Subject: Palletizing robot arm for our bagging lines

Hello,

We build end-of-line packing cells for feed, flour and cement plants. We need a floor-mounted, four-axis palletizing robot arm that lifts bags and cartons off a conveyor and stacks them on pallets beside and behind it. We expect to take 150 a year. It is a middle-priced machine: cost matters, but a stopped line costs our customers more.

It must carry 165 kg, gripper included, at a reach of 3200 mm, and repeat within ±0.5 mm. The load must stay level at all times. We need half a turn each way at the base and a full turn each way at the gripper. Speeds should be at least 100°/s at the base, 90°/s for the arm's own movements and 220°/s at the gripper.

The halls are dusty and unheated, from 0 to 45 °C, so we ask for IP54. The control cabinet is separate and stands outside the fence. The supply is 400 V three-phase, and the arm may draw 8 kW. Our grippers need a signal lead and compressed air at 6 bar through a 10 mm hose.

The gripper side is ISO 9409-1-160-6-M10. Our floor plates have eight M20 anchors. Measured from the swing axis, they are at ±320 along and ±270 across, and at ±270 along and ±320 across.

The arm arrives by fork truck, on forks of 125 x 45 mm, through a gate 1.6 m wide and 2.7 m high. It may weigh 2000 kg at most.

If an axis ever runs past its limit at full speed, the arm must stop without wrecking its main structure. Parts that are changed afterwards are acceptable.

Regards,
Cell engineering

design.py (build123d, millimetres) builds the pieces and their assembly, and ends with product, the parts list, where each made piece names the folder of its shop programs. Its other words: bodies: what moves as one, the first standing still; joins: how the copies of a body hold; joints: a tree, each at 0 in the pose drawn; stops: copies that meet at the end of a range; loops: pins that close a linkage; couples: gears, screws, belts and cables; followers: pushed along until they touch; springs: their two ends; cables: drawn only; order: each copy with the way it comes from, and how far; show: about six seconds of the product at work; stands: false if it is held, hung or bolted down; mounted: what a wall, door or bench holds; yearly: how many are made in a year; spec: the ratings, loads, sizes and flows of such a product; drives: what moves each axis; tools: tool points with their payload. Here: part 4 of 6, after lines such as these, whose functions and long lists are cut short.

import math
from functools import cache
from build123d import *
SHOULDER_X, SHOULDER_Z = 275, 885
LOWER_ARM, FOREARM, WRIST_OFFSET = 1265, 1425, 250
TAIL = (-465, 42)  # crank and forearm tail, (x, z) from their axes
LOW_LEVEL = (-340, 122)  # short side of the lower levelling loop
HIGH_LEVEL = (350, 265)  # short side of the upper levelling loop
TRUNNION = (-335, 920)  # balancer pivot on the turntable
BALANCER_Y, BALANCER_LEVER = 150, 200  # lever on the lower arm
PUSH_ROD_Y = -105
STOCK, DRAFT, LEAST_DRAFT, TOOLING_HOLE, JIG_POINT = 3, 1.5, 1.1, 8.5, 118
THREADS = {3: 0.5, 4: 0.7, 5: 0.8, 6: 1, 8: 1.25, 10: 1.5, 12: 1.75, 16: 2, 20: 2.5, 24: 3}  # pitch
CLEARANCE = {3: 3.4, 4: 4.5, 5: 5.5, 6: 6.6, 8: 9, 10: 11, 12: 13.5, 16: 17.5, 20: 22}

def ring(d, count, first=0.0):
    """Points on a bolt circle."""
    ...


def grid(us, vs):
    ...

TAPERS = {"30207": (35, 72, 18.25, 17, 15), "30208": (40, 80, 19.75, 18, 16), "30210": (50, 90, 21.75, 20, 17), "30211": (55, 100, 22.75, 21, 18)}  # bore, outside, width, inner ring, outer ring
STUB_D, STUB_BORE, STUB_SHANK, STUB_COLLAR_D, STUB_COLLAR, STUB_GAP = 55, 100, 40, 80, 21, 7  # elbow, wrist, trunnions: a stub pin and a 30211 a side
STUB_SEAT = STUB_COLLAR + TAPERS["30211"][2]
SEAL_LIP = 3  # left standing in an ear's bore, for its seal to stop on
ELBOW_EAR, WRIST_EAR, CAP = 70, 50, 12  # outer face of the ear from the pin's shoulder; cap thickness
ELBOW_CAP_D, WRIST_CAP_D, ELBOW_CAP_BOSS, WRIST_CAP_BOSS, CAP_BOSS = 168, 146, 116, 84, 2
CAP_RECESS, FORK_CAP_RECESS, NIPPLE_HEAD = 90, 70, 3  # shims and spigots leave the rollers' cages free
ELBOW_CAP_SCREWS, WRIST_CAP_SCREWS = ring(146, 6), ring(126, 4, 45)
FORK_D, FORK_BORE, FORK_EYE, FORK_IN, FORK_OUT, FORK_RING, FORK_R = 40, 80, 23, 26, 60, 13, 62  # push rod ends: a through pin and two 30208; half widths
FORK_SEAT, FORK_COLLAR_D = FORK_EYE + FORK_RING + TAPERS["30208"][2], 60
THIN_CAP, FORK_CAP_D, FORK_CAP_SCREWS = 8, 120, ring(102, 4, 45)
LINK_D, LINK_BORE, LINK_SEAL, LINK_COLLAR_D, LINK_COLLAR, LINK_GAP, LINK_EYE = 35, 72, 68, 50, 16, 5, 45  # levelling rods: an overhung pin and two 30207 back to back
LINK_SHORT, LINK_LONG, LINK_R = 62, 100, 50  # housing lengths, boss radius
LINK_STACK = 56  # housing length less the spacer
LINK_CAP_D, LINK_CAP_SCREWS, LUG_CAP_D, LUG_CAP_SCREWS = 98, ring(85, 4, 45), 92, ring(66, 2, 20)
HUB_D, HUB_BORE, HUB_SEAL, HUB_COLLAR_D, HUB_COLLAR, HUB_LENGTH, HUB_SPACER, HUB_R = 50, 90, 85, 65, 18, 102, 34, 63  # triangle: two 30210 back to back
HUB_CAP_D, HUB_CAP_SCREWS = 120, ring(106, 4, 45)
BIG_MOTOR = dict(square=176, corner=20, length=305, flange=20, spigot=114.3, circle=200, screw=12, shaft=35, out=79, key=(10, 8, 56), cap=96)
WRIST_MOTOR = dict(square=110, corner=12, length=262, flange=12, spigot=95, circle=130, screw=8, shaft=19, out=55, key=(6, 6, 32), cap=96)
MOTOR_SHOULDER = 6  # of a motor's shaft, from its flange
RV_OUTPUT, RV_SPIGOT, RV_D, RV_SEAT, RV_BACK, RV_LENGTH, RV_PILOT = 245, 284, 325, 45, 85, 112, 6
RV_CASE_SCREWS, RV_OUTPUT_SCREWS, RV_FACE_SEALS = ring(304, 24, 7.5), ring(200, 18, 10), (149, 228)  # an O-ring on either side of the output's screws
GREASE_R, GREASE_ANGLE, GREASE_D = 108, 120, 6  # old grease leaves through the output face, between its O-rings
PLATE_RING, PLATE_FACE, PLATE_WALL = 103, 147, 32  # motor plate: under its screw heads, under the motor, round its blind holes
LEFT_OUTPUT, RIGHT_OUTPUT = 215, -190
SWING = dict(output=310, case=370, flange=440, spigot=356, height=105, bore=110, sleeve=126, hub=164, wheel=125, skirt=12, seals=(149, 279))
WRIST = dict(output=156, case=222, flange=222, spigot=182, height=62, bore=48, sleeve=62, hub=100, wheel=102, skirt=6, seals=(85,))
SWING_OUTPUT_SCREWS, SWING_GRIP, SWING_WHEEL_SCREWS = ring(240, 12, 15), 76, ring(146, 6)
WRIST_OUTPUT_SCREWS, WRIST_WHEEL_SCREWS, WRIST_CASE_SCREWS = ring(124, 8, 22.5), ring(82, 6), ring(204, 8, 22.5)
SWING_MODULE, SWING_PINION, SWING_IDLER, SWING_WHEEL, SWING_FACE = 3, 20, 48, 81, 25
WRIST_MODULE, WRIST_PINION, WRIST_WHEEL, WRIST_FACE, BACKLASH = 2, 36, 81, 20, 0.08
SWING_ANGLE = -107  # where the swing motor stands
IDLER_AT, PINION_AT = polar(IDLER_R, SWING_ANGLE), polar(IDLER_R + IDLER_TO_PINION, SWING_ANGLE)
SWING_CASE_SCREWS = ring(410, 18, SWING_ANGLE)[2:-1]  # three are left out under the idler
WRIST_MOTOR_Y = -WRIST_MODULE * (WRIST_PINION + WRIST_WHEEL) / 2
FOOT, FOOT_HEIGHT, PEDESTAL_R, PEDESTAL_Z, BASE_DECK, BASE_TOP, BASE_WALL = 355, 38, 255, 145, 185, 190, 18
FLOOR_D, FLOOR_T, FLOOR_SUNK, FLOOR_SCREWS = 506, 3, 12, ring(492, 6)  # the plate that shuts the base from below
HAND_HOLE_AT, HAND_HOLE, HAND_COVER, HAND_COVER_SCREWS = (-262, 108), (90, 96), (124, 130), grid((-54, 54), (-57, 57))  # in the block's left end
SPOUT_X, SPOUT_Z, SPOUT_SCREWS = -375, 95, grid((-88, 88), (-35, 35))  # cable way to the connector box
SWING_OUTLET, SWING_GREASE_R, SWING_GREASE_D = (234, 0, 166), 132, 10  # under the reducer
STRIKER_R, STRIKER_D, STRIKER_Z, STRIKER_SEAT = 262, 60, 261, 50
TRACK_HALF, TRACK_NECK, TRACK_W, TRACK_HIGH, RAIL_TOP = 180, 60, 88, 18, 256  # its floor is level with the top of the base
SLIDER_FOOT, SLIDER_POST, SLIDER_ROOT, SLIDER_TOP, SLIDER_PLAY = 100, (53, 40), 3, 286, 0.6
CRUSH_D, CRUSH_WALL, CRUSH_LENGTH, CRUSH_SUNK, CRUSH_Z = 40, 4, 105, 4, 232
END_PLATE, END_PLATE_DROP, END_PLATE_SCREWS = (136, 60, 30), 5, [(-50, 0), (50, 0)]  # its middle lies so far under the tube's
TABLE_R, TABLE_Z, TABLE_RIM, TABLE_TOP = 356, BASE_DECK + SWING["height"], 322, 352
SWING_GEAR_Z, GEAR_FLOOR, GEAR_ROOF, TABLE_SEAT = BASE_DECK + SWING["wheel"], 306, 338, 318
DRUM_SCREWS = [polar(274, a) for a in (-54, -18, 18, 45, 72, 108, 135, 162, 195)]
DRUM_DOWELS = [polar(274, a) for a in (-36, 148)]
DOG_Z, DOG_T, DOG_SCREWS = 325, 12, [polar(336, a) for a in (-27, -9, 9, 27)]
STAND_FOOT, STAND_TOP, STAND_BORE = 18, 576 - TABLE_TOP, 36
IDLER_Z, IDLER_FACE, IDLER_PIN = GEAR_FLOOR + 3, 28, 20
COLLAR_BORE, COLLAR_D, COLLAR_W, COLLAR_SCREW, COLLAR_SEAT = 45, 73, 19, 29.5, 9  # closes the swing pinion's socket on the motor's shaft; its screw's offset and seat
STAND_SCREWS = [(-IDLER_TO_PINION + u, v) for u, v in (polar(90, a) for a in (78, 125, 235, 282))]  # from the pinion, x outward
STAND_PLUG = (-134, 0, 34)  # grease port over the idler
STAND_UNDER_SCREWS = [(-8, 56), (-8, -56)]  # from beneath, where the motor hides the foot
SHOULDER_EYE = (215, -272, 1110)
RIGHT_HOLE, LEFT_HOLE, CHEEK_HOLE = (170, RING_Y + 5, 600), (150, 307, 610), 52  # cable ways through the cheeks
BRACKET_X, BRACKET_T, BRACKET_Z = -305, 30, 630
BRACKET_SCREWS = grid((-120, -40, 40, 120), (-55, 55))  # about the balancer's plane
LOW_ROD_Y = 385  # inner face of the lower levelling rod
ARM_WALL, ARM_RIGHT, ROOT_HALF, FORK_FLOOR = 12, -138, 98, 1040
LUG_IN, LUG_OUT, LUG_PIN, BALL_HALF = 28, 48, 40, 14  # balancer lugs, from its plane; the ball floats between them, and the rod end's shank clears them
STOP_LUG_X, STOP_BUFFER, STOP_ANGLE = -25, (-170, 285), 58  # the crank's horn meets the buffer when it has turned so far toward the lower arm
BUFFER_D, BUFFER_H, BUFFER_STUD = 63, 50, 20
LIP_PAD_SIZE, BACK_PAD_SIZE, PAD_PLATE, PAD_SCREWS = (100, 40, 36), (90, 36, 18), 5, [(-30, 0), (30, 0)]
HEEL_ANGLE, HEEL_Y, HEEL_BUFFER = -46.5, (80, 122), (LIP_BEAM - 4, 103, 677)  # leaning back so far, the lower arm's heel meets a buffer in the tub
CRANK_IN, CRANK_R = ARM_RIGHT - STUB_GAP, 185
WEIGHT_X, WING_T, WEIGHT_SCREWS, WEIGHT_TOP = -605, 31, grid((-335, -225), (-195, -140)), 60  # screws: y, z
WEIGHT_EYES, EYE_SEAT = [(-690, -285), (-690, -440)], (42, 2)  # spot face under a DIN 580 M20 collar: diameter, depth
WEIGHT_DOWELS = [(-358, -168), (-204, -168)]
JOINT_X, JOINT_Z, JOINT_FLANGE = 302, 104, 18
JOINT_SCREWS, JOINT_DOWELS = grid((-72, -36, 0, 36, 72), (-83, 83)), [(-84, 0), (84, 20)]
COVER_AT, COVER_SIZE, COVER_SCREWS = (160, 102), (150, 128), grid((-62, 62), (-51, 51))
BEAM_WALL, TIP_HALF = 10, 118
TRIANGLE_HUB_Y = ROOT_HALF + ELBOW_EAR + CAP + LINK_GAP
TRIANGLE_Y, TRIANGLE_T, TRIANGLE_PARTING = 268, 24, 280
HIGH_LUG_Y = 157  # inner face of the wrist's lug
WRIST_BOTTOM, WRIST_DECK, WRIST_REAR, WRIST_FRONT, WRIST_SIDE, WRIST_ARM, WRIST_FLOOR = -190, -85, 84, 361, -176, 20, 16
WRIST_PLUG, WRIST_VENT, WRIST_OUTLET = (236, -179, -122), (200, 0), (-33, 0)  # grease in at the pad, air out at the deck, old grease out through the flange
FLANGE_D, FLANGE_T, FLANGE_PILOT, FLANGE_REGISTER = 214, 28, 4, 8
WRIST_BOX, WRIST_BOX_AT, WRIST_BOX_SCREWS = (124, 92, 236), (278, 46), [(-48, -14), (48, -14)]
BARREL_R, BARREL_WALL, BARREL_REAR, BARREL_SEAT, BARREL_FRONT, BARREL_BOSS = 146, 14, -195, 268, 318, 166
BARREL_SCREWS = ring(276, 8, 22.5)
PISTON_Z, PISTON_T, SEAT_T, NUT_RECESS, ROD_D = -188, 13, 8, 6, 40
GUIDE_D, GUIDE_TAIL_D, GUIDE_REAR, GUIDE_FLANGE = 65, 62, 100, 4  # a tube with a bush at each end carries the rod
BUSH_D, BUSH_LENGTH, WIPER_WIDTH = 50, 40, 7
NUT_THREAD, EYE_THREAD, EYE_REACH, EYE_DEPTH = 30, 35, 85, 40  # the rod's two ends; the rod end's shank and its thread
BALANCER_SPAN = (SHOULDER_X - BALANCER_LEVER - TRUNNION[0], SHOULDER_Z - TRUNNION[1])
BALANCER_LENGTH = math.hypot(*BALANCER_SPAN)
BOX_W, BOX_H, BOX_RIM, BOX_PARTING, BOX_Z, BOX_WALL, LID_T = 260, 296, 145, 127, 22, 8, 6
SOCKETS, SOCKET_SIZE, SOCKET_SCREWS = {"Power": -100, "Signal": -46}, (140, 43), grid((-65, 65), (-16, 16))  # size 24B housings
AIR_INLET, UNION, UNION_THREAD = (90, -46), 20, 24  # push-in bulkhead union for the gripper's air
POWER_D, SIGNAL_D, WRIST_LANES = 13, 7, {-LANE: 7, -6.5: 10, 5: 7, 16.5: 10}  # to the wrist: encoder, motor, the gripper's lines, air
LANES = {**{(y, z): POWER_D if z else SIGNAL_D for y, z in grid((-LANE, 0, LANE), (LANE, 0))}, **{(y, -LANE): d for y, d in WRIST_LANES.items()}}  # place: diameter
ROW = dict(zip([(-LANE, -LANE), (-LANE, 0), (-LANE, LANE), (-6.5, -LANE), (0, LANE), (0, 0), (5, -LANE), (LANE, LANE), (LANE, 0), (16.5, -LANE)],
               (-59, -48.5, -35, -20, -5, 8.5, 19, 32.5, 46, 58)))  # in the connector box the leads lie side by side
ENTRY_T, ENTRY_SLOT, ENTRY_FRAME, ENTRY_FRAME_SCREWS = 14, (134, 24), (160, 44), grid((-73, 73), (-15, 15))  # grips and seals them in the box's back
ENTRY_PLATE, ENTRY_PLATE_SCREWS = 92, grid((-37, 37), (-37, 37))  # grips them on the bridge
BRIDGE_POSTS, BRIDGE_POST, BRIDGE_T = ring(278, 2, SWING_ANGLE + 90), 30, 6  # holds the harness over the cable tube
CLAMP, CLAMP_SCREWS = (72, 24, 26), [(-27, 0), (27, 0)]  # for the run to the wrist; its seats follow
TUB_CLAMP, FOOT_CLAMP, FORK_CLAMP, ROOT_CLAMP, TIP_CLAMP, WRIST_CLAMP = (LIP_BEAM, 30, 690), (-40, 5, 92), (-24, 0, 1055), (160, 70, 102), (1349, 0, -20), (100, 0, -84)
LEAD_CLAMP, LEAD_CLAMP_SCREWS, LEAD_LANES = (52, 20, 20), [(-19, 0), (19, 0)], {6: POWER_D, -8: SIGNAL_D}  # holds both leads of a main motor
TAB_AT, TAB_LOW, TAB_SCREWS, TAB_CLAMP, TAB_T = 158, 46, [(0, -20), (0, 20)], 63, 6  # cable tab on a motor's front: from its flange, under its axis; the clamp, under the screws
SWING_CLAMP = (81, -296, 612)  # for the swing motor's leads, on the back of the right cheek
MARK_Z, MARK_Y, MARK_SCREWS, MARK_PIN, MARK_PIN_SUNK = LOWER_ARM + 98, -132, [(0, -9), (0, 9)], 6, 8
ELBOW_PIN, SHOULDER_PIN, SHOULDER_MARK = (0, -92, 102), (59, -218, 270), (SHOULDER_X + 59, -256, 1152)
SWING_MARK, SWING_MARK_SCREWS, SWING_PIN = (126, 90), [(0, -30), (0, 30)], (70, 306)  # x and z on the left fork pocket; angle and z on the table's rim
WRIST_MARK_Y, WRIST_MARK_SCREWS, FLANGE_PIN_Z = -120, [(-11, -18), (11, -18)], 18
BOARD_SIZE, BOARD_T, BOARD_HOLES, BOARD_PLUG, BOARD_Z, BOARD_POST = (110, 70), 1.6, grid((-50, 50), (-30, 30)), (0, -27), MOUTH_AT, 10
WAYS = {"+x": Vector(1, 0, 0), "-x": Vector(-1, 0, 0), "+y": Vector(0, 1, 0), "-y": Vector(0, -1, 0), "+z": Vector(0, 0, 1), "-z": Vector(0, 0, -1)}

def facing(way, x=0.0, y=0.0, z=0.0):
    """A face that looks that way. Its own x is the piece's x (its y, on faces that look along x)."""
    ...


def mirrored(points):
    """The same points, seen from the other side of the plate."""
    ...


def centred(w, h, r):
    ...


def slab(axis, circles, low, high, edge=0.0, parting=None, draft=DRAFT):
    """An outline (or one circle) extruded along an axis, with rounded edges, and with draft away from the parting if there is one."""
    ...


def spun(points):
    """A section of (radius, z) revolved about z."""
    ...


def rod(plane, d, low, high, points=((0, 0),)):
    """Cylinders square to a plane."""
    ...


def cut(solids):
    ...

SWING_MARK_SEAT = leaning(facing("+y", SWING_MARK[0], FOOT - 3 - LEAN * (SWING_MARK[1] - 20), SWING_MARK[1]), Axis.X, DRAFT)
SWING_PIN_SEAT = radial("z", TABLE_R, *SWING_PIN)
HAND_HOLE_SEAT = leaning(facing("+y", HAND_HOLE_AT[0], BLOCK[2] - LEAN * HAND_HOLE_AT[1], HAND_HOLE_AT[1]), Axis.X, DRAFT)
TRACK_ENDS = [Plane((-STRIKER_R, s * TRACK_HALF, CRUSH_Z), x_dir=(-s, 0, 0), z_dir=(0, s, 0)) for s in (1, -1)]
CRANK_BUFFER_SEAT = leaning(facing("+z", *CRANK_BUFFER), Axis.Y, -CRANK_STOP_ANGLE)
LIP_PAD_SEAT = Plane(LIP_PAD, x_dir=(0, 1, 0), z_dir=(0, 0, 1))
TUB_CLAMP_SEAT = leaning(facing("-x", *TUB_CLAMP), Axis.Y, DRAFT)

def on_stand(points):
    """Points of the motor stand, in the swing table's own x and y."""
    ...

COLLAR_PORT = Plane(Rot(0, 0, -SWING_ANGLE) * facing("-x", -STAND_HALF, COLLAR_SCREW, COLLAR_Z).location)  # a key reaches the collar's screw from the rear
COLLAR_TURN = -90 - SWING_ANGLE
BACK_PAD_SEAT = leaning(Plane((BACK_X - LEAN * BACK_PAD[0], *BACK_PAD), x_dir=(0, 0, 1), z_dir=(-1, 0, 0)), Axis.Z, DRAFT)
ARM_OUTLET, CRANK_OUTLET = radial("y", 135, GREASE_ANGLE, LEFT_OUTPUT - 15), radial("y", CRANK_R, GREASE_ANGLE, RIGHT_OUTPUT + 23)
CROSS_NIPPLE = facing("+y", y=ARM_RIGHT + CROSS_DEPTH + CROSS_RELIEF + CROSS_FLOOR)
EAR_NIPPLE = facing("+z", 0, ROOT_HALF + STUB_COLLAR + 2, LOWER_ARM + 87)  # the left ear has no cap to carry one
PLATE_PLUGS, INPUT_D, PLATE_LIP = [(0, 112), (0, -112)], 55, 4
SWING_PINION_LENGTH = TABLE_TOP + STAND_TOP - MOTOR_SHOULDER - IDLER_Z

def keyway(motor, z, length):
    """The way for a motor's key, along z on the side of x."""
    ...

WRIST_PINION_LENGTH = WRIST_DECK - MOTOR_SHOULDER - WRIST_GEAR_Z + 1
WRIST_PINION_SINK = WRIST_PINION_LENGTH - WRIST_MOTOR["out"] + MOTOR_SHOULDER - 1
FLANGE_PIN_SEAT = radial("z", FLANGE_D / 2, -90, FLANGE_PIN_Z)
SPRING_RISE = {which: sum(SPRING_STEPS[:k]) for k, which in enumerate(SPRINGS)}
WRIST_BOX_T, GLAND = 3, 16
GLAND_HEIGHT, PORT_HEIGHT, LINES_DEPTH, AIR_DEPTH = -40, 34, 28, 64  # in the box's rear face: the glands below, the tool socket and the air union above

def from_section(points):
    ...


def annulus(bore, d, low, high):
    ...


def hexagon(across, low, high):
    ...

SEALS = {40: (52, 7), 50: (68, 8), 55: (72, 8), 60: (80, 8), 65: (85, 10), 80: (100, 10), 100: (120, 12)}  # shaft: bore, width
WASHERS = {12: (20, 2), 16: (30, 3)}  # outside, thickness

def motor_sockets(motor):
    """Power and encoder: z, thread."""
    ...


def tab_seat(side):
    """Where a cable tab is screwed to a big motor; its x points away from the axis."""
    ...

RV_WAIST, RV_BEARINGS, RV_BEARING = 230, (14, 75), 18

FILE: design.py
def face_grooves(bores):
    """For O-rings of 3 mm in the face on z = 0."""
    return [spun(annulus(bore - 1, bore + 7, -1, 2.3)) for bore in bores]


def make_arm_reducer_case():
    (low, high), spigot = RV_BEARINGS, RV_SPIGOT / 2 - 0.02
    with BuildPart() as case:
        add(spun([(RV_OUTPUT / 2 + 0.1, 10), (spigot - 1, 10), (spigot, 11), (spigot, RV_SEAT), (RV_D / 2, RV_SEAT), (RV_D / 2, RV_BACK), (spigot, RV_BACK), (spigot, RV_BACK + 2), (spigot - 2.3, RV_BACK + 2), (spigot - 2.3, RV_BACK + 6),
                  (spigot, RV_BACK + 6), (spigot, high + RV_BEARING), (129, high + RV_BEARING), (129, high), (RV_WAIST / 2 + 0.5, high), (RV_WAIST / 2 + 0.5, low + RV_BEARING), (129, low + RV_BEARING), (129, low), (RV_OUTPUT / 2 + 0.1, low)]))
        cut(rod(Plane.XY, CLEARANCE[12], RV_SEAT - 1, RV_BACK + 1, RV_CASE_SCREWS))
    return case.part


def make_arm_reducer_carrier():
    (low, high), r = RV_BEARINGS, RV_OUTPUT / 2 - 0.02
    with BuildPart() as carrier:
        add(spun([(0, 0), (r - 1, 0), (r, 1), (r, low - 0.05), (RV_WAIST / 2 - 0.05, low - 0.05), (RV_WAIST / 2 - 0.05, high + RV_BEARING + 0.05), (r, high + RV_BEARING + 0.05), (r, RV_LENGTH),
                  (29, RV_LENGTH), (29, 46), (18.5, 46), (18.5, 8), (0, 8)]))
        cut(rod(Plane.XY, CLEARANCE[16], -1, RV_LENGTH, RV_OUTPUT_SCREWS) + rod(Plane.XY, 26, RV_LENGTH - 17, RV_LENGTH + 1, RV_OUTPUT_SCREWS) + face_grooves(RV_FACE_SEALS))
        cut(rod(Plane.XY, GREASE_D, -1, RV_LENGTH + 1, ring(2 * GREASE_R, 3)))  # the grease's way past the three cranks
    return carrier.part


def make_arm_reducer_bearing():
    return from_section(annulus(RV_WAIST, 258, 0, RV_BEARING))


INPUT_NOSE = 28


def make_arm_reducer_input():
    end = PLATE_FACE - BIG_MOTOR["out"]
    with BuildPart() as gear:
        add(spun([(6.5, INPUT_NOSE), (18, INPUT_NOSE), (18, 47), (INPUT_D / 2 - 2, 47), (INPUT_D / 2, 51), (INPUT_D / 2, PLATE_FACE - 10), (17.5, PLATE_FACE - 10), (17.5, end), (6.5, end)]))
        cut([keyway(BIG_MOTOR, end + 3, 80)])
    return gear.part


# The hollow cycloidal reducers of axes 1 and 4: the output face on z = 0, the case's seat at "height".
def hollow_bearings(size):
    """Bore, outside, width, and where the two main bearings begin."""
    wide = round(0.2 * size["height"])
    return size["output"] - 12, size["output"] + 0.08 * size["output"], wide, (size["skirt"] + 3, size["height"] - 8 - wide)


def make_hollow_reducer_case(size):
    (bore, d, wide, (low, high)), top, spigot, skirt = hollow_bearings(size), size["height"], size["spigot"] / 2 - 0.02, size["skirt"]
    with BuildPart() as case:
        add(spun([(size["output"] / 2 + 0.1, skirt), (size["case"] / 2, skirt), (size["case"] / 2, top - 30), (size["flange"] / 2, top - 30), (size["flange"] / 2, top), (spigot, top), (spigot, top + 2), (spigot - 2.3, top + 2), (spigot - 2.3, top + 6),
                  (spigot, top + 6), (spigot, top + 8), (d / 2, top + 8), (d / 2, high), (bore / 2 + 0.5, high), (bore / 2 + 0.5, low + wide), (d / 2, low + wide), (d / 2, low), (size["output"] / 2 + 0.1, low)]))
        if size is SWING:
            cut(rod(Plane.XY, 12, top - 31, top + 1, SWING_CASE_SCREWS))
        else:
            cut(rod(Plane.XY, CLEARANCE[8], 0, top + 1, WRIST_CASE_SCREWS) + rod(Plane.XY, 14.5, 0, skirt + 9, WRIST_CASE_SCREWS))
    return case.part


def make_hollow_reducer_carrier(size):
    (bore, _, wide, (low, high)), r, top = hollow_bearings(size), size["output"] / 2 - (0.13 if size is SWING else 0.02), size["height"] - 4
    with BuildPart() as carrier:
        add(spun([(size["bore"] / 2, 0), (r - 1, 0), (r, 1), (r, low - 0.05), (bore / 2 - 0.05, low - 0.05), (bore / 2 - 0.05, high + wide + 0.05), (r, high + wide + 0.05), (r, top),
                  (size["sleeve"] / 2 + 0.05, top), (size["sleeve"] / 2 + 0.05, top / 2), (size["bore"] / 2, top / 2)]))
        if size is SWING:
            cut(rod(Plane.XY, CLEARANCE[16], -1, top, SWING_OUTPUT_SCREWS) + rod(Plane.XY, 26, SWING_GRIP, top + 1, SWING_OUTPUT_SCREWS) + rod(Plane.XY, SWING_GREASE_D, -1, top + 1, [(SWING_GREASE_R, 0)]))
        else:
            cut(rod(Plane.XY, 10, -1, 20, WRIST_OUTPUT_SCREWS))
        cut([spun(annulus(size["sleeve"], size["sleeve"] + 8.1, top / 2, top / 2 + 8.05)), *face_grooves(size["seals"])])
    return carrier.part


def make_hollow_reducer_bearing(size):
    bore, d, wide, _ = hollow_bearings(size)
    return from_section(annulus(bore, d, 0, wide))


def make_hollow_reducer_input(size):
    low, r, wheel = (size["height"] - 4) / 2 + 0.05, size["sleeve"] / 2 - 0.02, size["wheel"]
    m, points = (8, SWING_WHEEL_SCREWS) if size is SWING else (6, WRIST_WHEEL_SCREWS)
    with BuildPart() as sleeve:
        add(spun([(size["bore"] / 2 - 2, low), (r + 4, low), (r + 4, low + 7.95), (r, low + 7.95), (r, wheel - 14), (size["hub"] / 2, wheel - 14), (size["hub"] / 2, wheel), (r, wheel), (r, wheel + 8), (size["bore"] / 2 - 2, wheel + 8)]))
        cut(rod(Plane.XY, m, wheel - 15, wheel + 1, points))
    return sleeve.part


def make_rod_end_housing():
    """Its ball's centre at the origin, its axis along y, its tapped shank toward -z."""
    with BuildPart() as eye:
        add(slab("y", [(0, 0, 47)], -12, 12, 2))
        add(slab("z", centred(44, 23, 8), -60, -36))
        add(spun([(0, -EYE_REACH), (24.5, -EYE_REACH), (24.5, -58), (19, -50), (19, -44), (15, -40), (0, -40)]))
        cut(rod(Plane.XY, EYE_THREAD, -EYE_REACH - 1, EYE_DEPTH - EYE_REACH) + [slab("y", [(0, 0, 24)], -20, 20)])
        Sphere(27.03, mode=Mode.SUBTRACT)
    return eye.part


def make_rod_end_ball():
    with BuildPart() as ball:
        Sphere(27)
        add(slab("y", [(0, 0, 30)], -BALL_HALF, BALL_HALF), mode=Mode.INTERSECT)
        cut([slab("y", [(0, 0, LUG_PIN / 2)], -30, 30)])
    return ball.part


def make_socket(kind):
    """A bulkhead housing with its keyed insert, on z = 0."""
    w, h = SOCKET_SIZE
    with BuildPart() as socket:
        add([slab("z", centred(w, h, 4), 0, 4), slab("z", centred(w - 21, h - 2, 4), 3, 28), slab("z", centred(w - 29, 32, 3), -16, 1)])
        cut([slab("z", centred(w - 29, 34, 2), 18, 30), *rod(Plane.XY, CLEARANCE[4], -1, 5, SOCKET_SCREWS)])
        cut(rod(Plane.XY, 8, 6, 19, grid(range(-45, 16, 15), (-7, 7))) + rod(Plane.XY, 3, 6, 19, grid((32, 39, 46), (-10.5, -3.5, 3.5, 10.5))) if kind == "Power" else rod(Plane.XY, 2.5, 6, 19, grid(range(-33, 34, 6), (-9, -3, 3, 9))))
    return socket.part


STANDOFFS = {3: (5.5, BOARD_POST, 6, 2.2), 6: (10, BRIDGE_POST, 10, 21.7)}  # across flats, height, stud, grams


def make_standoff(m):
    (across, high, stud, _), undercut = STANDOFFS[m], 1.5 * THREADS[m]
    up, down = (Align.CENTER, Align.CENTER, Align.MIN), (Align.CENTER, Align.CENTER, Align.MAX)
    with BuildPart() as standoff:
        Cylinder(0.59 * across, high, align=up)
        chamfer(standoff.edges().filter_by(GeomType.CIRCLE), 0.08 * across)
        with BuildSketch():
            RegularPolygon(across / 2, 6, major_radius=False, rotation=30)
        extrude(amount=high, mode=Mode.INTERSECT)
        with Locations((0, 0, high)):
            Cylinder(m / 2, 2 * m, align=down, mode=Mode.SUBTRACT)
        Cylinder(m / 2 - 0.65 * THREADS[m], undercut, align=down)
        with Locations((0, 0, -undercut)):
            Cylinder(m / 2, stud - undercut, align=down)
        chamfer(standoff.edges().group_by(Axis.Z)[0], 0.6 * THREADS[m])
    return standoff.part


def make_earth_terminal():
    """Its palm on z = 0, its barrel toward +x."""
    with BuildPart() as terminal:
        add([slab("z", [(0, 0, 5), (10, 0, 2.5)], 0, 1.7), *rod(facing("+x", z=2.8), 5.5, 10, 18)])
        cut(rod(Plane.XY, 6.4, -1, 3) + rod(facing("+x", z=2.8), 3.8, 13, 19))
    return terminal.part


def make_spring_washer():
    """Pressed flat."""
    with BuildPart() as washer:
        add(spun(annulus(6.7, 9.9, 0, 1.6)))
        with Locations(Location((4.95, 0, 0.8), (30, 0, 0))):
            Box(4.95, 0.3, 6.4, mode=Mode.SUBTRACT)
    return washer.part


def make_tool_socket():
    """Its seat on z = 0, its thread toward -z."""
    with BuildPart() as socket:
        add([spun([(0, -10), (GLAND / 2, -10), (GLAND / 2, 1), (7.5, 1), (7.5, 14), (6, 14), (6, 5), (4.2, 5), (4.2, 13.5), (0, 13.5)]), hexagon(19, 0, 4)])
        cut(rod(Plane.XY, 1, 6, 14, [(0, 0), *ring(5.5, 7)]))
    return socket.part


def make_air_union():
    """Its seat on z = 0; a hose is pushed into each end."""
    with BuildPart() as union:
        add([spun([(0, -UNION_THREAD - 4), (8.5, -UNION_THREAD - 4), (8.5, -UNION_THREAD), (UNION / 2, -UNION_THREAD), (UNION / 2, 1), (9, 1), (9, 14), (0, 14)]), hexagon(24, 0, 6)])
        cut(rod(Plane.XY, 10, -UNION_THREAD - 5, -10) + rod(Plane.XY, 8, -11, 0) + rod(Plane.XY, 10, -4, 15))
    return union.part


def make_union_nut():
    with BuildPart() as nut:
        add(hexagon(24, 0, 4))
        cut(rod(Plane.XY, UNION, -1, 5))
    return nut.part


def make_cable_gland():
    """Its seat on z = 0, its thread toward -z."""
    with BuildPart() as gland:
        add([spun([(0, -8), (GLAND / 2, -8), (GLAND / 2, 1), (7.6, 1), (7.6, 5.5), (10.6, 5.5), (10.6, 19), (7.6, 25), (0, 25)]), hexagon(19, 0, 3.5)])
        cut(rod(Plane.XY, 10, -9, 26))
    return gland.part


def make_gland_nut():
    with BuildPart() as nut:
        add(hexagon(22, 0, 5))
        cut(rod(Plane.XY, GLAND, -1, 6))
    return nut.part


def cable_entry(w, h, screw_holes, cables):
    """A split frame on z = 0, whose rubber inserts grip and seal each cable (diameter, place)."""
    with BuildPart() as entry:
        add(slab("z", centred(w, h, 8), 0, ENTRY_T))
        cut(rod(Plane.XY, CLEARANCE[5], -1, ENTRY_T + 1, screw_holes) + [rod(Plane.XY, d, -1, ENTRY_T + 1, [at])[0] for d, at in cables])
    return entry.part


def make_entry_frame():
    return cable_entry(*ENTRY_FRAME, ENTRY_FRAME_SCREWS, [(LANES[lane], (u, 0)) for lane, u in ROW.items()])


def make_entry_plate():
    return cable_entry(ENTRY_PLATE, ENTRY_PLATE, ENTRY_PLATE_SCREWS, [(d, at) for at, d in LANES.items()])


def make_cheek_grommet():
    """Split; its flange on z = 0."""
    r, length = CHEEK_HOLE / 2 + 0.8, 16
    with BuildPart() as grommet:
        add(spun([(0, -length), (r - 1, -length), (r, 1 - length), (r, 0), (r + 4, 0), (r + 4, 3), (0, 3)]))
        cut([rod(Plane.XY, d, -length - 1, 4, [(u, 0)])[0] for d, u in ((POWER_D, -8), (SIGNAL_D, 8))])
    return grommet.part


def split_clamp(size, points, m, lanes):
    """Its seat on z = 0, the cables along y."""
    w, long, high = size
    with BuildPart() as clamp:
        add(slab("z", centred(w, long, 4), 0, high))
        cut(rod(Plane.XY, CLEARANCE[m], -1, high + 1, points) + [slab("y", [(x, high / 2, d / 2)], -long, long) for x, d in lanes.items()])
    return clamp.part


def make_cable_clamp():
    return split_clamp(CLAMP, CLAMP_SCREWS, 6, WRIST_LANES)


def make_lead_clamp():
    return split_clamp(LEAD_CLAMP, LEAD_CLAMP_SCREWS, 5, LEAD_LANES)


COLLAR_SCREW_SEAT = facing("+y", COLLAR_SCREW, COLLAR_SEAT, COLLAR_W / 2)


def make_clamp_collar():
    """Slit on the side of x."""
    with BuildPart() as collar:
        add(spun(annulus(COLLAR_BORE, COLLAR_D, 0, COLLAR_W)))
        cut([Solid.make_box(COLLAR_D, 2, COLLAR_W, Plane((0, -1, 0)))])
        cut(rod(COLLAR_SCREW_SEAT, 13.6, 0, 30) + rod(COLLAR_SCREW_SEAT, 8.5, -COLLAR_SEAT, 0) + rod(COLLAR_SCREW_SEAT, 8, -40, 0))
    return collar.part


# ================================================================ where every copy stands, in the order of assembly
PLACES, BODIES, JOINS = {}, {"base": []}, []
FLIP = Rot(180, 0, 0)
SHOULDER = Pos(SHOULDER_X, 0, SHOULDER_Z)
ELBOW = SHOULDER * Pos(0, 0, LOWER_ARM)
PITCH = ELBOW * Pos(FOREARM, 0, 0)
STAND = Pos(*PINION_AT, TABLE_TOP) * Rot(0, 0, SWING_ANGLE)
BRACKET = Pos(TRUNNION[0], BALANCER_Y, TRUNNION[1])
BALANCER = BRACKET * Rot(0, math.degrees(math.atan2(*BALANCER_SPAN)), 0)
BOX = Location(Plane((SPOUT_X, 0, BOX_Z + BOX_H / 2), x_dir=(0, -1, 0), z_dir=(-1, 0, 0)))
UP = Location()


def seat(frame, way, x=0.0, y=0.0, z=0.0):
    return frame * Location(facing(way, x, y, z))


def lift(place, z):
    return place * Pos(0, 0, z)


CLAMPS = {"tub": ("swing", Location(TUB_CLAMP_SEAT)), "foot": ("lower arm", seat(SHOULDER, "+x", *FOOT_CLAMP)), "fork": ("lower arm", seat(SHOULDER, "+x", *FORK_CLAMP)),
          "root": ("forearm", seat(ELBOW, "-y", *ROOT_CLAMP) * Rot(0, 0, 90)), "tip": ("forearm", seat(ELBOW, "+z", *TIP_CLAMP) * Rot(0, 0, 90)),
          "wrist": ("wrist", seat(PITCH, "+z", *WRIST_CLAMP) * Rot(0, 0, 90))}  # the cables run along their y
BRIDGE = Pos(0, 0, TABLE_TOP + BRIDGE_POST)


def xyz(vector):
    return [round(v, 4) for v in vector]


def put(name, body, *places):
    """Copies of a piece on a body; gives their names."""
    known = PLACES.setdefault(name, [])
    names = [f"{name}-{len(known) + k + 1}" for k in range(len(places))]
    known += places
    BODIES.setdefault(body, []).extend(names)
    return names


def step(copies, place, travel):
    """The copies come in along the z of a place."""
    return {"put": copies, "from": xyz(place.z_axis.direction), "travel": travel}


def fit(name, body, place, travel, way=None, into=None):
    """One copy and its step; into: the copy that it is pressed into or onto."""
    copies = put(name, body, place)
    if into:
        JOINS.append([copies[0], into, "press"])
    return step(copies, way or place, travel)


def newest(name):
    return f"{name}-{len(PLACES[name])}"


def group(name, steps, place, travel):
    return [{"group": name, "steps": steps}, step(["@" + name], place, travel)]


def screws(body, place, z, points, m, length, dry=False, washers=False):
    """Short screws stretch too little to stay tight by themselves, those in gears and rotors shake, and those on cast faces settle. dry: it must conduct, and has a washer instead."""
    lock = not dry and (length < 3 * m or washers or body.endswith(("gear", "rotor")))
    return step(put(f"Screw M{m}x{length}" + " with thread lock" * lock, body, *[place * Pos(u, v, z) for u, v in points]), place, length + 2)


def on_washers(body, place, z, points, m, length):
    """Screws on a cast face, which is dressed flat and left unpainted under their hardened washers."""
    return [step(put(f"Washer M{m}", body, *[place * Pos(u, v, z) for u, v in points]), place, 5), screws(body, place, z + WASHERS[m][1], points, m, length, washers=True)]


def on(frame, plane):
    return frame * Location(plane)


def nipple(body, place):
    return fit("Grease nipple", body, place, 10)


def mark_pin(body, place, into):
    return fit(f"Dowel {MARK_PIN}x16", body, lift(place, -MARK_PIN_SUNK), 10, into=into)


def zero_mark(body, place):
    return [fit("Zero mark", body, place, 10), screws(body, place, 6, MARK_SCREWS, 6, 16)]


def stop_pad(name, body, place):
    return [fit(name, body, place, 15), screws(body, place, PAD_PLATE, PAD_SCREWS, 6, 16)]


def through_wall(name, nut, body, place, t):
    """A gland, socket or union, and its nut behind the sheet."""
    return [fit(name, body, place, 32), fit(nut, body, lift(place, -t) * FLIP, 28)]


def grease_plugs(body, place, points=((0, 0),)):
    seats = [place * Pos(u, v) for u, v in points]
    return [step(put("Sealing ring", body, *seats), place, 3), step(put("Grease plug", body, *[lift(at, 1) for at in seats]), place, 10)]


def cable_clamp(name, travel):
    body, place = CLAMPS[name]
    return [fit("Cable clamp", body, place, travel), screws(body, place, CLAMP[2], CLAMP_SCREWS, 6, 35)]


def lead_clamp(place):
    return [fit("Lead clamp", "swing", place, 10), screws("swing", place, LEAD_CLAMP[2], LEAD_CLAMP_SCREWS, 5, 25)]


def dowels(size, body, place, z, points, into):
    """A round pin that locates and a diamond pin that clocks; each ends up shut in between two blind holes."""
    first, second = points
    along = math.degrees(math.atan2(second[1] - first[1], second[0] - first[0]))
    copies = put(f"Dowel {size}", body, place * Pos(*first, z)) + put(f"Diamond pin {size}", body, place * Pos(*second, z) * Rot(0, 0, along))
    JOINS.extend([copy, into, "press"] for copy in copies)
    return step(copies, place, 25)


def bearing(size, place, way, travel, shaft, housing, slides=False):
    """Both rings of a bearing; shaft and housing are (body, copy). An inner ring that slides on is shut in between a collar and a spacer."""
    rings = put(f"Bearing {size} inner ring", shaft[0], place) + put(f"Bearing {size} outer ring", housing[0], place)
    if not slides:
        JOINS.append([rings[0], shaft[1], "press"])
    JOINS.append([rings[1], housing[1], "press"])
    return step(rings, way, travel)


def pivot_seal(bore, housing, place, z, travel, way=None):
    """From z along the pivot. Its lip points out of the bearing's room, so fresh grease drives the old out under it and builds no pressure."""
    d, wide = SEALS[bore]
    return fit(f"Seal {bore}x{d}", housing[0], lift(place, z + wide) * FLIP, travel, way or place, housing[1])


def stub_pivot(place, inner, ear, cap):
    """A stub pin in the inner member; seal, bearing, shim and cap in the ear. The pin is chilled in liquid nitrogen, 0.09 smaller, and pushed home by hand."""
    length, points, m = (WRIST_EAR, WRIST_CAP_SCREWS, 6) if cap == "Pivot cap" else (ELBOW_EAR, ELBOW_CAP_SCREWS, 8)
    steps = [fit("Stub pin", inner[0], place, length + STUB_SHANK + 5, into=inner[1]), pivot_seal(STUB_COLLAR_D, ear, place, STUB_GAP + SEAL_LIP, length),
             bearing("30211", lift(place, STUB_SEAT) * FLIP, place, length, (inner[0], newest("Stub pin")), ear),
             fit("Shim 90x100", ear[0], lift(place, STUB_SEAT), 30), fit(cap, ear[0], place, 35), screws(ear[0], place, length + CAP - m, points, m, 20)]
    return steps + [nipple(ear[0], lift(place, length + CAP + CAP_BOSS - NIPPLE_HEAD) if cap.endswith("cap") else on(SHOULDER, EAR_NIPPLE))]


def fork_pivot(frame, fork):
    """A pin through the push rod's eye, a ring to match its collar; seal, bearing, shim and cap in each cheek of the fork.
    Both bearings go on before either cap, each with the anvil on the pin's other end."""
    eye, sides = ("push rod", "Push rod-1"), [seat(frame, way, TAIL[0], PUSH_ROD_Y, TAIL[1]) for way in ("-y", "+y")]
    steps = [fit("Fork pin", eye[0], sides[0], 120, into=eye[1]), fit("Fork ring", eye[0], lift(sides[1], FORK_EYE), 40)]
    for side in sides:
        steps += [pivot_seal(FORK_COLLAR_D, fork, side, FORK_IN + 1, 40), bearing("30208", lift(side, FORK_SEAT) * FLIP, side, 30, (eye[0], newest("Fork pin")), fork)]
    for side in sides:
        steps += [fit("Shim 70x80", fork[0], lift(side, FORK_SEAT), 8), fit("Fork cap", fork[0], lift(side, FORK_OUT), 10), screws(fork[0], side, FORK_OUT + 3, FORK_CAP_SCREWS, 5, 16),
                  nipple(fork[0], lift(side, FORK_OUT + THIN_CAP))]
    return steps


def bearing_pair(size, place, collar, length, spacer, seal, shaft, housing):
    """Seal, two bearings back to back with their spacer, and the lock nut, from the cap's side."""
    bore, _, width, _, _ = TAPERS[size]
    return [pivot_seal(seal, housing, place, LINK_GAP + 1, length), bearing(size, lift(place, collar + width) * FLIP, place, length, shaft, housing),
            fit(spacer[0], housing[0], lift(place, collar + width), length), bearing(size, lift(place, collar + width + spacer[1]), place, 40, shaft, housing),
            fit(f"Lock nut M{bore}", shaft[0], lift(place, collar + 2 * width + spacer[1]), 15)]


def link_pivot(place, eye, housing, kind, keeper="Pin washer"):
    """An overhung pin in the eye, its bearings in the housing."""
    length, back = LINK_LONG if kind == "Long" else LINK_SHORT, lift(place, -LINK_EYE) * FLIP
    steps = [fit(f"{kind} link pin", eye[0], place, length + LINK_EYE + 10, into=eye[1]), fit(keeper, eye[0], back, 10), screws(eye[0], back, 5, [(0, 0)], 12, 25)]
    steps += bearing_pair("30207", place, LINK_COLLAR, length, (f"{kind} link spacer", length - LINK_STACK), LINK_COLLAR_D, (eye[0], newest(f"{kind} link pin")), housing)
    cap = lift(place, LINK_GAP + length)
    return steps + [fit("Link cap", housing[0], cap, 20), screws(housing[0], cap, 3, LINK_CAP_SCREWS, 5, 16), nipple(housing[0], lift(cap, THIN_CAP))]


def plug_places(motor, place, tails):
    return [seat(place, "-y", 0, 2 - motor["square"] / 2, z) * Rot(0, 0, tail) for (z, _), tail in zip(motor_sockets(motor), tails)]


def servo(motor, place, shaft, body, rotor):
    """A motor as it is bought, with its key and O-ring; shaft: the place of its rotor."""
    kind, cord = ("Main motor", 119) if motor is BIG_MOTOR else ("Wrist motor", 100)
    parts = [copy for part in ("housing", "stator", "brake", "encoder") for copy in put(f"{kind} {part}", body, place)] + put(f"{kind} rotor", rotor, shaft)
    return [step(parts, place, 10), fit(f"{kind} key", rotor, shaft, 8, seat(shaft, "+x"), newest(f"{kind} rotor")), fit(f"O-ring {cord}", body, lift(place, 1), 90, place * FLIP)]


TAILS = {"swing": (-90, -135), "crank": (0, 0), "lower arm": (180, 180), "wrist": (180, 180)}  # where the motors' power and encoder plugs point


def motor_fixing(motor, place, body, tails):
    m, (power, signal) = motor["screw"], plug_places(motor, place, TAILS[tails])
    return [screws(body, place, motor["flange"], ring(motor["circle"], 4, 45), m, {12: 40, 8: 25}[m]), fit("Main power plug" if motor is BIG_MOTOR else "Wrist power plug", body, power, 15), fit("Encoder plug", body, signal, 15)]


def face_seals(bores, body, place):
    return [fit(f"O-ring {bore}", body, lift(place, 1.15), 5, place * FLIP) for bore in bores]

def hollow_reducer(name, size, place, turn, case, carrier, wheel):
    """The reducer, its O-rings and the centre gear; case, carrier and wheel are bodies."""
    spin, (m, points, face, length) = place * Rot(0, 0, turn), (8, SWING_WHEEL_SCREWS, SWING_FACE, 30) if size is SWING else (6, WRIST_WHEEL_SCREWS, WRIST_FACE, 25)
    parts = put(f"{name} reducer case", case, place) + put(f"{name} reducer carrier", carrier, place) + put(f"{name} reducer input", wheel, spin)
    parts += put(f"{name} reducer bearing", case, *[lift(place, z) for z in hollow_bearings(size)[3]])
    rings = [fit(f"O-ring {size['spigot'] - 5}", case, lift(place, size["height"] + 4), 40), *face_seals(size["seals"], carrier, place)]
    return [step(parts, place, 10), *rings], [fit(f"{name} centre gear", wheel, lift(spin, size["wheel"]), 80), screws(wheel, spin, size["wheel"] + face - m - 0.5, points, m, length)]


def arm_reducer(place, link):
    parts = put("Arm reducer case", "swing", place) + put("Arm reducer carrier", link, place) + put("Arm reducer bearing", "swing", *[lift(place, z) for z in RV_BEARINGS])
    return group(link + " reducer", [step(parts, place, 10), *face_seals(RV_FACE_SEALS, link, place)], place, 140)


def arm_motor_place(place):
    return lift(place, PLATE_FACE) * Rot(0, 0, -90)


def tab_places(place, link):
    """The cable tab under an arm motor, and the clamp on its back."""
    tab = on(arm_motor_place(place), tab_seat(1 if link == "crank" else -1))
    return tab, tab * Pos(TAB_CLAMP, 0) * FLIP


def arm_drive(place, link):
    """What follows the reducer of axis 2 or 3: its screws, the motor plate, and the motor with the input gear."""
    motor, rotor = arm_motor_place(place), link + " rotor"
    steps = [screws(link, place, RV_LENGTH - 17, RV_OUTPUT_SCREWS, 16, 120), fit("O-ring 279", "swing", lift(place, RV_BACK + 4), 30),
             fit("Motor plate", "swing", place, 40), screws("swing", place, PLATE_RING, RV_CASE_SCREWS, 12, 80), *grease_plugs("swing", lift(place, PLATE_FACE), PLATE_PLUGS),
             fit("Seal 55x72", "swing", lift(place, PLATE_FACE - PLATE_WALL + PLATE_LIP + SEALS[INPUT_D][1]) * FLIP, 35, place, newest("Motor plate"))]
    aside = servo(BIG_MOTOR, motor, place * Pos(0, 0, PLATE_FACE), "swing", rotor)
    aside += [fit("Arm reducer input", rotor, place, 80, place * FLIP), screws(rotor, lift(place, INPUT_NOSE) * FLIP, 0, [(0, 0)], 12, 60)]
    tab, clamp = tab_places(place, link)
    steps += group(link + " motor", aside, place, 140) + motor_fixing(BIG_MOTOR, motor, "swing", link)
    return steps + group(link + " tab", [fit("Cable tab", "swing", tab, 10), *lead_clamp(clamp)], tab, 40) + [screws("swing", tab, TAB_T, TAB_SCREWS, 5, 12)]


SWING_MOTOR = Pos(*PINION_AT, TABLE_TOP + STAND_TOP) * Rot(0, 0, 90)
SWING_LEADS = seat(UP, "-x", *SWING_CLAMP)
RIGHT_DRIVE, LEFT_DRIVE = seat(SHOULDER, "-y", y=RIGHT_OUTPUT), seat(SHOULDER, "+y", y=LEFT_OUTPUT)
LUG = seat(SHOULDER, "+y", -BALANCER_LEVER, BALANCER_Y + LUG_OUT)
WRIST_MOTOR_PLACE = PITCH * Pos(WRIST_OFFSET, WRIST_MOTOR_Y, WRIST_DECK)
FLANGE = PITCH * Pos(WRIST_OFFSET, 0, WRIST_BOTTOM - WRIST["height"] - FLANGE_T)


TRACK = Pos(-STRIKER_R, 0, BASE_TOP)


def swing_stop():
    steps = [fit("Stop slider", "swing stop", TRACK, TRACK_HALF + SLIDER_FOOT, seat(UP, "+y"))]
    for k, end in enumerate(map(Location, TRACK_ENDS)):
        aside = [fit("End plate", "base", end, 10), fit("Crush tube", "base", lift(end, CRUSH_SUNK) * FLIP, 10)]
        JOINS.append([newest("Crush tube"), newest("End plate"), "glue"])  # retaining compound
        steps += group(f"track end {k + 1}", aside, end, CRUSH_LENGTH + 10) + [screws("base", end, END_PLATE[2], END_PLATE_SCREWS, 16, 60)]
    return steps


def base_covers():
    floor, hand = seat(UP, "-z", z=FLOOR_SUNK), Location(HAND_HOLE_SEAT)
    return [fit("Floor plate", "base", floor, 20), screws("base", floor, FLOOR_T, FLOOR_SCREWS, 6, 12), fit("Hand cover", "base", hand, 10), screws("base", hand, 3, HAND_COVER_SCREWS, 6, 12)]


def axis_one():
    deck, table, under = Pos(0, 0, BASE_DECK), ("swing", "Swing table-1"), seat(UP, "-z", z=TABLE_Z)
    steps = [{"put": put("Base", "base", UP)}, fit("Cable tube", "base", UP, 45, into="Base-1"), fit("Outlet plug", "base", seat(UP, "+x", *SWING_OUTLET), 15), *swing_stop(), *base_covers()]
    unit, wheel = hollow_reducer("Swing", SWING, deck, SWING_ANGLE, "swing", "base", "swing centre gear")
    steps += group("swing reducer", unit, UP, 200) + [screws("base", deck, SWING_GRIP, SWING_OUTPUT_SCREWS, 16, 100), *wheel]
    aside = [fit("Swing table", "swing", UP, 10), fit("Seal 100x120", "swing", Pos(0, 0, TABLE_TOP) * FLIP, 20, UP, table[1]), fit("Idler pin", "swing", Pos(*IDLER_AT, GEAR_FLOOR), 60, into=table[1])]
    aside += [fit("Striker", "swing", Pos(STRIKER_R, 0, TABLE_Z), 50, FLIP, table[1]), mark_pin("swing", Location(SWING_PIN_SEAT), table[1])]
    idler = Pos(*IDLER_AT, IDLER_Z) * Rot(0, 0, SWING_ANGLE + 180 / SWING_IDLER)
    gear = [fit("Swing idler", "swing idler", idler, 10)] + [bearing("6204", lift(idler, z), FLIP, 30, ("swing", "Idler pin-1"), ("swing idler", "Swing idler-1"), slides=True) for z in (IDLER_FACE / 2, 0)]
    aside += group("idler", gear, UP, 65) + [fit("Idler spacer", "swing", lift(idler, IDLER_FACE), 32)]
    pinion, stand = Pos(*PINION_AT, IDLER_Z) * Rot(0, 0, SWING_ANGLE + 180), ("swing", "Motor stand-1")
    gear = [fit("Motor stand", "swing", STAND, 10), bearing("6910", lift(STAND, STAND_BORE - 12), FLIP, 40, ("swing rotor", "Swing pinion-1"), stand),
            fit("Seal 55x72", "swing", lift(STAND, 14) * FLIP, 20, into=stand[1]), fit("Swing pinion", "swing rotor", pinion, 230, FLIP), *grease_plugs("swing", STAND * Pos(STAND_PLUG))]
    collar = lift(pinion, SWING_PINION_LENGTH - COLLAR_W) * Rot(0, 0, COLLAR_TURN)
    gear += group("collar", [fit("Clamp collar", "swing rotor", collar, 10), screws("swing rotor", on(collar, COLLAR_SCREW_SEAT), 0, [(0, 0)], 8, 25)], UP, 30)
    JOINS.extend([["Clamp collar-1", "Swing pinion-1", "clamp"], ["Swing pinion-1", "Main motor rotor-3", "clamp"]])
    # The stand's foot closes the gear room on liquid gasket, which is not drawn
    aside += group("motor stand", gear, UP, 60) + [screws("swing", STAND, STAND_FOOT, STAND_SCREWS, 8, 35), screws("swing", under, -12, mirrored(on_stand(STAND_UNDER_SCREWS)), 8, 65)]
    aside += grease_plugs("swing", seat(UP, "-z", *PINION_AT, TABLE_Z + 2))
    aside += [dowels("12x40", "swing", UP, TABLE_TOP - 20, DRUM_DOWELS, table[1]), fit("Turntable", "swing", UP, 300), screws("swing", under, -17, mirrored(DRUM_SCREWS), 16, 70)]
    steps += group("turntable", aside, UP, 100) + [screws("swing", UP, TABLE_SEAT, SWING_CASE_SCREWS, 12, 55)]
    steps += [step(put("Standoff M6", "swing", *[Pos(x, y, TABLE_TOP) for x, y in BRIDGE_POSTS]), UP, 12), fit("Harness bridge", "swing", BRIDGE, 10), screws("swing", BRIDGE, BRIDGE_T, BRIDGE_POSTS, 6, 14)]
    entry = lift(BRIDGE, BRIDGE_T) * Rot(0, 0, 90)
    steps += [fit("Entry plate", "swing", entry, 10), screws("swing", entry, ENTRY_T, ENTRY_PLATE_SCREWS, 5, 20), *cable_clamp("tub", 10), *lead_clamp(SWING_LEADS)]
    steps += [fit("Cheek grommet", "swing", seat(UP, way, *at), 20, into="Turntable-1") for way, at in (("-y", RIGHT_HOLE), ("+y", LEFT_HOLE))]
    steps += [fit("Stop buffer", "swing", Location(plane), BUFFER_STUD + 2) for plane in (CRANK_BUFFER_SEAT, facing("-x", *HEEL_BUFFER))] + stop_pad("Lip pad", "swing", Location(LIP_PAD_SEAT))
    steps += [fit("Swing mark", "base", Location(SWING_MARK_SEAT), 10), screws("base", Location(SWING_MARK_SEAT), 6, SWING_MARK_SCREWS, 6, 16)]
    return steps + [fit("Stop dog", "swing", Pos(0, 0, DOG_Z), 120, seat(UP, "+x")), screws("swing", UP, DOG_Z + DOG_T, DOG_SCREWS, 10, 30)]


def swing_motor():
    shaft = lift(PLACES["Swing pinion"][0], TABLE_TOP + STAND_TOP - IDLER_Z)
    steps = group("swing motor", servo(BIG_MOTOR, SWING_MOTOR, shaft, "swing", "swing rotor"), UP, 90) + motor_fixing(BIG_MOTOR, SWING_MOTOR, "swing", "swing")
    return steps + [fit("Set screw M10x10", "swing", lift(on(STAND, COLLAR_PORT), -1), 15)]  # shuts the hole through which the collar is drawn tight


def shoulder():
    """The NU 211 comes apart: its outer ring is pressed into the arm, its inner ring onto the crank's pin, and the two slide together.
    Lower arm and crank are hoisted in between the cheeks, with 8 mm to spare on the tighter side, and hang there until both reducers are pushed in."""
    arm, cross, seat_of_weight = ("lower arm", "Lower arm-1"), seat(SHOULDER, "+y", y=CRANK_IN), seat(SHOULDER, "-x", WEIGHT_X)
    aside = [fit("Lower arm", "lower arm", SHOULDER, 10), *cable_clamp("foot", 250), *cable_clamp("fork", 170),
             fit("Lug cap", "lower arm", LUG, 10), screws("lower arm", LUG, THIN_CAP, LUG_CAP_SCREWS, 6, 20), nipple("lower arm", on(SHOULDER, CROSS_NIPPLE)),
             fit("Outlet plug", "lower arm", on(SHOULDER, ARM_OUTLET), 15), mark_pin("lower arm", seat(SHOULDER, "-y", *SHOULDER_PIN), arm[1]), *stop_pad("Stop pad", "lower arm", on(SHOULDER, BACK_PAD_SEAT)),
             fit("Bearing NU211 outer ring", "lower arm", lift(cross, STUB_COLLAR), 45, cross * FLIP, arm[1]), pivot_seal(STUB_COLLAR_D, arm, cross, STUB_GAP + 2, 20, cross * FLIP)]
    crank = [fit("Crank", "crank", SHOULDER, 10), fit("Cross pin", "crank", cross, 100, cross * FLIP, "Crank-1"), fit("Bearing NU211 inner ring", "crank", lift(cross, STUB_COLLAR), 25, into="Cross pin-1"),
             fit("Outlet plug", "crank", on(SHOULDER, CRANK_OUTLET), 15), dowels("10x28", "crank", seat_of_weight, -16, mirrored(WEIGHT_DOWELS), "Crank-1")]
    steps = group("lower arm", aside + group("crank", crank, cross * FLIP, 50), UP, 480) + arm_reducer(RIGHT_DRIVE, "crank") + arm_reducer(LEFT_DRIVE, "lower arm")
    steps += arm_drive(RIGHT_DRIVE, "crank") + arm_drive(LEFT_DRIVE, "lower arm")
    steps += [fit("Counterweight", "crank", SHOULDER, 30, seat_of_weight), *on_washers("crank", seat(SHOULDER, "+x", WEIGHT_X), WING_T, WEIGHT_SCREWS, 16, 65)]
    steps += [step(put("Eye bolt M20", "crank", *[SHOULDER * Pos(x, y, WEIGHT_TOP - EYE_SEAT[1]) * Rot(0, 0, 45) for x, y in WEIGHT_EYES]), UP, 32), fit("Eye bolt M24", "swing", Pos(SHOULDER_EYE) * Rot(0, 0, 90), 38)]
    return steps + [fit("Stop buffer", "lower arm", seat(SHOULDER, "-x", STOP_LUG_X, *STOP_BUFFER), BUFFER_STUD + 2), *zero_mark("swing", Pos(SHOULDER_MARK))]


def forearm():
    arm, root, joint = ("lower arm", "Lower arm-1"), ("forearm", "Forearm root-1"), seat(ELBOW, "+x", JOINT_X, 0, JOINT_Z)
    steps = group("forearm root", [fit("Forearm root", "forearm", ELBOW, 10), mark_pin("forearm", seat(ELBOW, "-y", *ELBOW_PIN), root[1])], UP, 200)
    steps += stub_pivot(seat(ELBOW, "-y", y=-ROOT_HALF), root, arm, "Elbow cap") + stub_pivot(seat(ELBOW, "+y", y=ROOT_HALF), root, arm, "Triangle spindle")
    steps += [fit("Push rod", "push rod", SHOULDER * Pos(TAIL[0], PUSH_ROD_Y, TAIL[1]), 220, seat(UP, "-x")), *fork_pivot(SHOULDER, ("crank", "Crank-1")), *fork_pivot(ELBOW, root)]
    steps += [dowels("10x28", "forearm", joint, -16, JOINT_DOWELS, root[1]), fit("Forearm beam", "forearm", ELBOW, 20, joint), *on_washers("forearm", joint, JOINT_FLANGE, JOINT_SCREWS, 12, 40)]
    steps += cable_clamp("root", 180) + cable_clamp("tip", 90)
    window, mark = seat(ELBOW, "-y", COVER_AT[0], -ROOT_HALF, COVER_AT[1]), SHOULDER * Pos(0, MARK_Y, MARK_Z + 1)
    return steps + [fit("Side cover", "forearm", window, 10), screws("forearm", window, 3, COVER_SCREWS, 5, 12), *zero_mark("lower arm", mark)]


SHROUD_FOOT = PITCH * Pos(*WRIST_BOX_AT, WRIST_DECK + STOCK)
SHROUD = SHROUD_FOOT * Location(Plane((0, 0, WRIST_BOX[2] / 2), x_dir=(-1, 0, 0), z_dir=(0, 1, 0)))


def shroud_port(high, deep):
    return seat(SHROUD, "+x", WRIST_BOX[0] / 2, high, deep)


def wrist():
    steps, output = [fit("Wrist housing", "wrist", PITCH, 160, seat(UP, "+x"))], lift(FLANGE, FLANGE_T)
    for way in ("-y", "+y"):
        steps += stub_pivot(seat(PITCH, way, y=WAYS[way].Y * TIP_HALF), ("forearm", "Forearm beam-1"), ("wrist", "Wrist housing-1"), "Pivot cap")
    unit, wheel = hollow_reducer("Wrist", WRIST, output, -90, "wrist", "flange", "wrist centre gear")
    steps += group("wrist reducer", unit + wheel, FLIP, 70) + [screws("wrist", output * FLIP, -WRIST["skirt"] - 9, WRIST_CASE_SCREWS, 8, 65)]
    steps += cable_clamp("wrist", 20) + grease_plugs("wrist", seat(PITCH, "-y", *WRIST_PLUG)) + grease_plugs("wrist", PITCH * Pos(*WRIST_VENT, WRIST_DECK + STOCK - 2))
    flange = [fit("Tool flange", "flange", FLANGE, 10), fit("Wrist tube", "flange", FLANGE, 30, into="Tool flange-1"), mark_pin("flange", on(FLANGE, FLANGE_PIN_SEAT), "Tool flange-1"),
              *grease_plugs("flange", seat(FLANGE, "-z", *WRIST_OUTLET, FLANGE_REGISTER + 4))]
    steps += [fit("Seal 40x52", "wrist", PITCH * Pos(WRIST_OFFSET, 0, WRIST_DECK + STOCK) * FLIP, 10, UP, "Wrist housing-1")]
    steps += group("tool flange", flange, FLIP, 190) + [screws("flange", FLANGE * FLIP, -12, WRIST_OUTPUT_SCREWS, 10, 30)]
    mark = seat(PITCH, "-z", WRIST_OFFSET, WRIST_MARK_Y, WRIST_BOTTOM) * Rot(0, 0, 180)
    steps += [fit("Wrist mark", "wrist", mark, 20, seat(UP, "-y")), screws("wrist", mark, 3, WRIST_MARK_SCREWS, 5, 12)]
    shaft = WRIST_MOTOR_PLACE * Rot(0, 0, 90 + 180 / WRIST_PINION)
    pinion = lift(shaft, -MOTOR_SHOULDER - WRIST_PINION_LENGTH)
    washer = lift(pinion, WRIST_PINION_SINK) * FLIP
    aside = servo(WRIST_MOTOR, WRIST_MOTOR_PLACE, shaft, "wrist", "wrist rotor")
    aside += [fit("Wrist pinion", "wrist rotor", pinion, 55, FLIP), fit("Pinion washer", "wrist rotor", washer, 15), screws("wrist rotor", washer, 5, [(0, 0)], 6, 16)]
    steps += group("wrist motor", aside, UP, 75) + motor_fixing(WRIST_MOTOR, WRIST_MOTOR_PLACE, "wrist", "wrist")
    aside = [fit("Wrist box", "wrist", SHROUD, 10)]
    for name, nut, high, deep in (("Cable gland", "Gland nut", GLAND_HEIGHT, LINES_DEPTH), ("Cable gland", "Gland nut", GLAND_HEIGHT, AIR_DEPTH),
                                  ("Tool socket", "Gland nut", PORT_HEIGHT, LINES_DEPTH), ("Air union", "Union nut", PORT_HEIGHT, AIR_DEPTH)):
        aside += through_wall(name, nut, "wrist", shroud_port(high, deep), WRIST_BOX_T)
    return steps + group("wrist box", aside, UP, 30) + [screws("wrist", SHROUD_FOOT, WRIST_BOX_T, WRIST_BOX_SCREWS, 5, 12)]


def levelling():
    hub, triangle = seat(ELBOW, "+y", y=TRIANGLE_HUB_Y - LINK_GAP), ("triangle", "Triangle-1")
    low, high = [Pos(x, 0, z) for x, z in (LOW_LEVEL, HIGH_LEVEL)]
    lower, upper = ("lower rod", "Lower levelling rod-1"), ("upper rod", "Upper levelling rod-1")
    aside = [fit("Triangle", "triangle", ELBOW, 10), fit("Lower levelling rod", "lower rod", ELBOW * low * Rot(0, 90, 0), 20, hub), *link_pivot(seat(ELBOW * low, "-y", y=LOW_ROD_Y), lower, triangle, "Long")]
    aside += [fit("Upper levelling rod", "upper rod", ELBOW * high, 20, hub * FLIP), *link_pivot(seat(ELBOW * high, "+y", y=TRIANGLE_Y - LINK_GAP), upper, triangle, "Long")]
    steps = group("levelling rods", aside, hub, 120)
    steps += bearing_pair("30210", hub, HUB_COLLAR, HUB_LENGTH + 5, ("Hub spacer", HUB_SPACER), HUB_COLLAR_D, ("lower arm", "Triangle spindle-1"), triangle)
    steps += [fit("Hub cap", "triangle", lift(hub, LINK_GAP + HUB_LENGTH), 25), screws("triangle", hub, LINK_GAP + HUB_LENGTH + 3, HUB_CAP_SCREWS, 5, 16), nipple("triangle", lift(hub, LINK_GAP + HUB_LENGTH + THIN_CAP))]
    steps += link_pivot(seat(SHOULDER * low, "+y", y=LOW_ROD_Y - LINK_GAP), ("swing", "Turntable-1"), lower, "Short")
    steps += link_pivot(seat(PITCH * high, "+y", y=HIGH_LUG_Y + LINK_EYE), ("wrist", "Wrist housing-1"), upper, "Short", "Lug cap")
    return steps + [screws("wrist", seat(PITCH * high, "-y", y=HIGH_LUG_Y), THIN_CAP, LUG_CAP_SCREWS, 6, 20)]


SPRING_FOOT = {which: PISTON_Z + PISTON_T + rise for which, rise in SPRING_RISE.items()}


def balancer():
    """Built and closed in a press, which squeezes the springs. A jack screw in its cover brings the rod end into line for the pin; the breather then takes its place."""
    back, eye, pad = BALANCER * FLIP, lift(BALANCER, BALANCER_LENGTH), seat(UP, "-x", BRACKET_X, BALANCER_Y, BRACKET_Z)
    wiper = BARREL_FRONT + GUIDE_FLANGE - WIPER_WIDTH
    guide = [fit("Rod guide", "barrel", BALANCER, 10), fit("Rod bush", "barrel", lift(BALANCER, GUIDE_REAR + BUSH_LENGTH) * FLIP, 45, into="Rod guide-1"),
             fit("Rod bush", "barrel", lift(BALANCER, wiper - BUSH_LENGTH), 50, into="Rod guide-1"), fit("Wiper", "barrel", lift(BALANCER, wiper), 10, into="Rod guide-1")]
    JOINS.append(["Rod guide-1", "Barrel-1", "press"])
    aside = [fit("Barrel", "barrel", BALANCER, 10), *group("rod guide", guide, BALANCER, 260), fit("Spring seat", "barrel", lift(BALANCER, BARREL_SEAT) * FLIP, 480)]
    aside += [fit(f"{which.capitalize()} spring", "barrel", lift(BALANCER, z), 470, back) for which, z in SPRING_FOOT.items()]
    piston = [fit("Balancer rod", "balancer rod", BALANCER, 10), fit("Piston", "balancer rod", lift(BALANCER, PISTON_Z), 50, back, "Balancer rod-1"), fit("Lock nut M30", "balancer rod", lift(BALANCER, PISTON_Z + NUT_RECESS) * FLIP, 18)]
    aside += group("piston", piston, back, 570) + [fit("Barrel cover", "barrel", BALANCER, 15, back), screws("barrel", back, 14 - BARREL_REAR, BARREL_SCREWS, 8, 30)]
    aside += [step(put("Rod end housing", "balancer rod", eye) + put("Rod end ball", "lower arm", eye), eye, 45), fit("Balancer bracket", "swing", BRACKET, 240, FLIP)]
    for way in ("-y", "+y"):
        aside += stub_pivot(seat(BRACKET, way, y=WAYS[way].Y * BARREL_BOSS), ("barrel", "Barrel-1"), ("swing", "Balancer bracket-1"), "Pivot cap")
    steps = group("balancer", aside, back, 400) + [screws("swing", pad, BRACKET_T - 2, BRACKET_SCREWS, 16, 60)]
    pin = {"put": put("Balancer pin", "lower arm", LUG), "path": [[0, -100, 0], [-350, 0, 600]]}  # down behind the arm, then into the lugs from the middle
    return steps + [pin, screws("lower arm", LUG, THIN_CAP - 3, [(0, 0)], 12, 25), fit("Breather", "barrel", lift(back, 14 - BARREL_REAR), 10)]
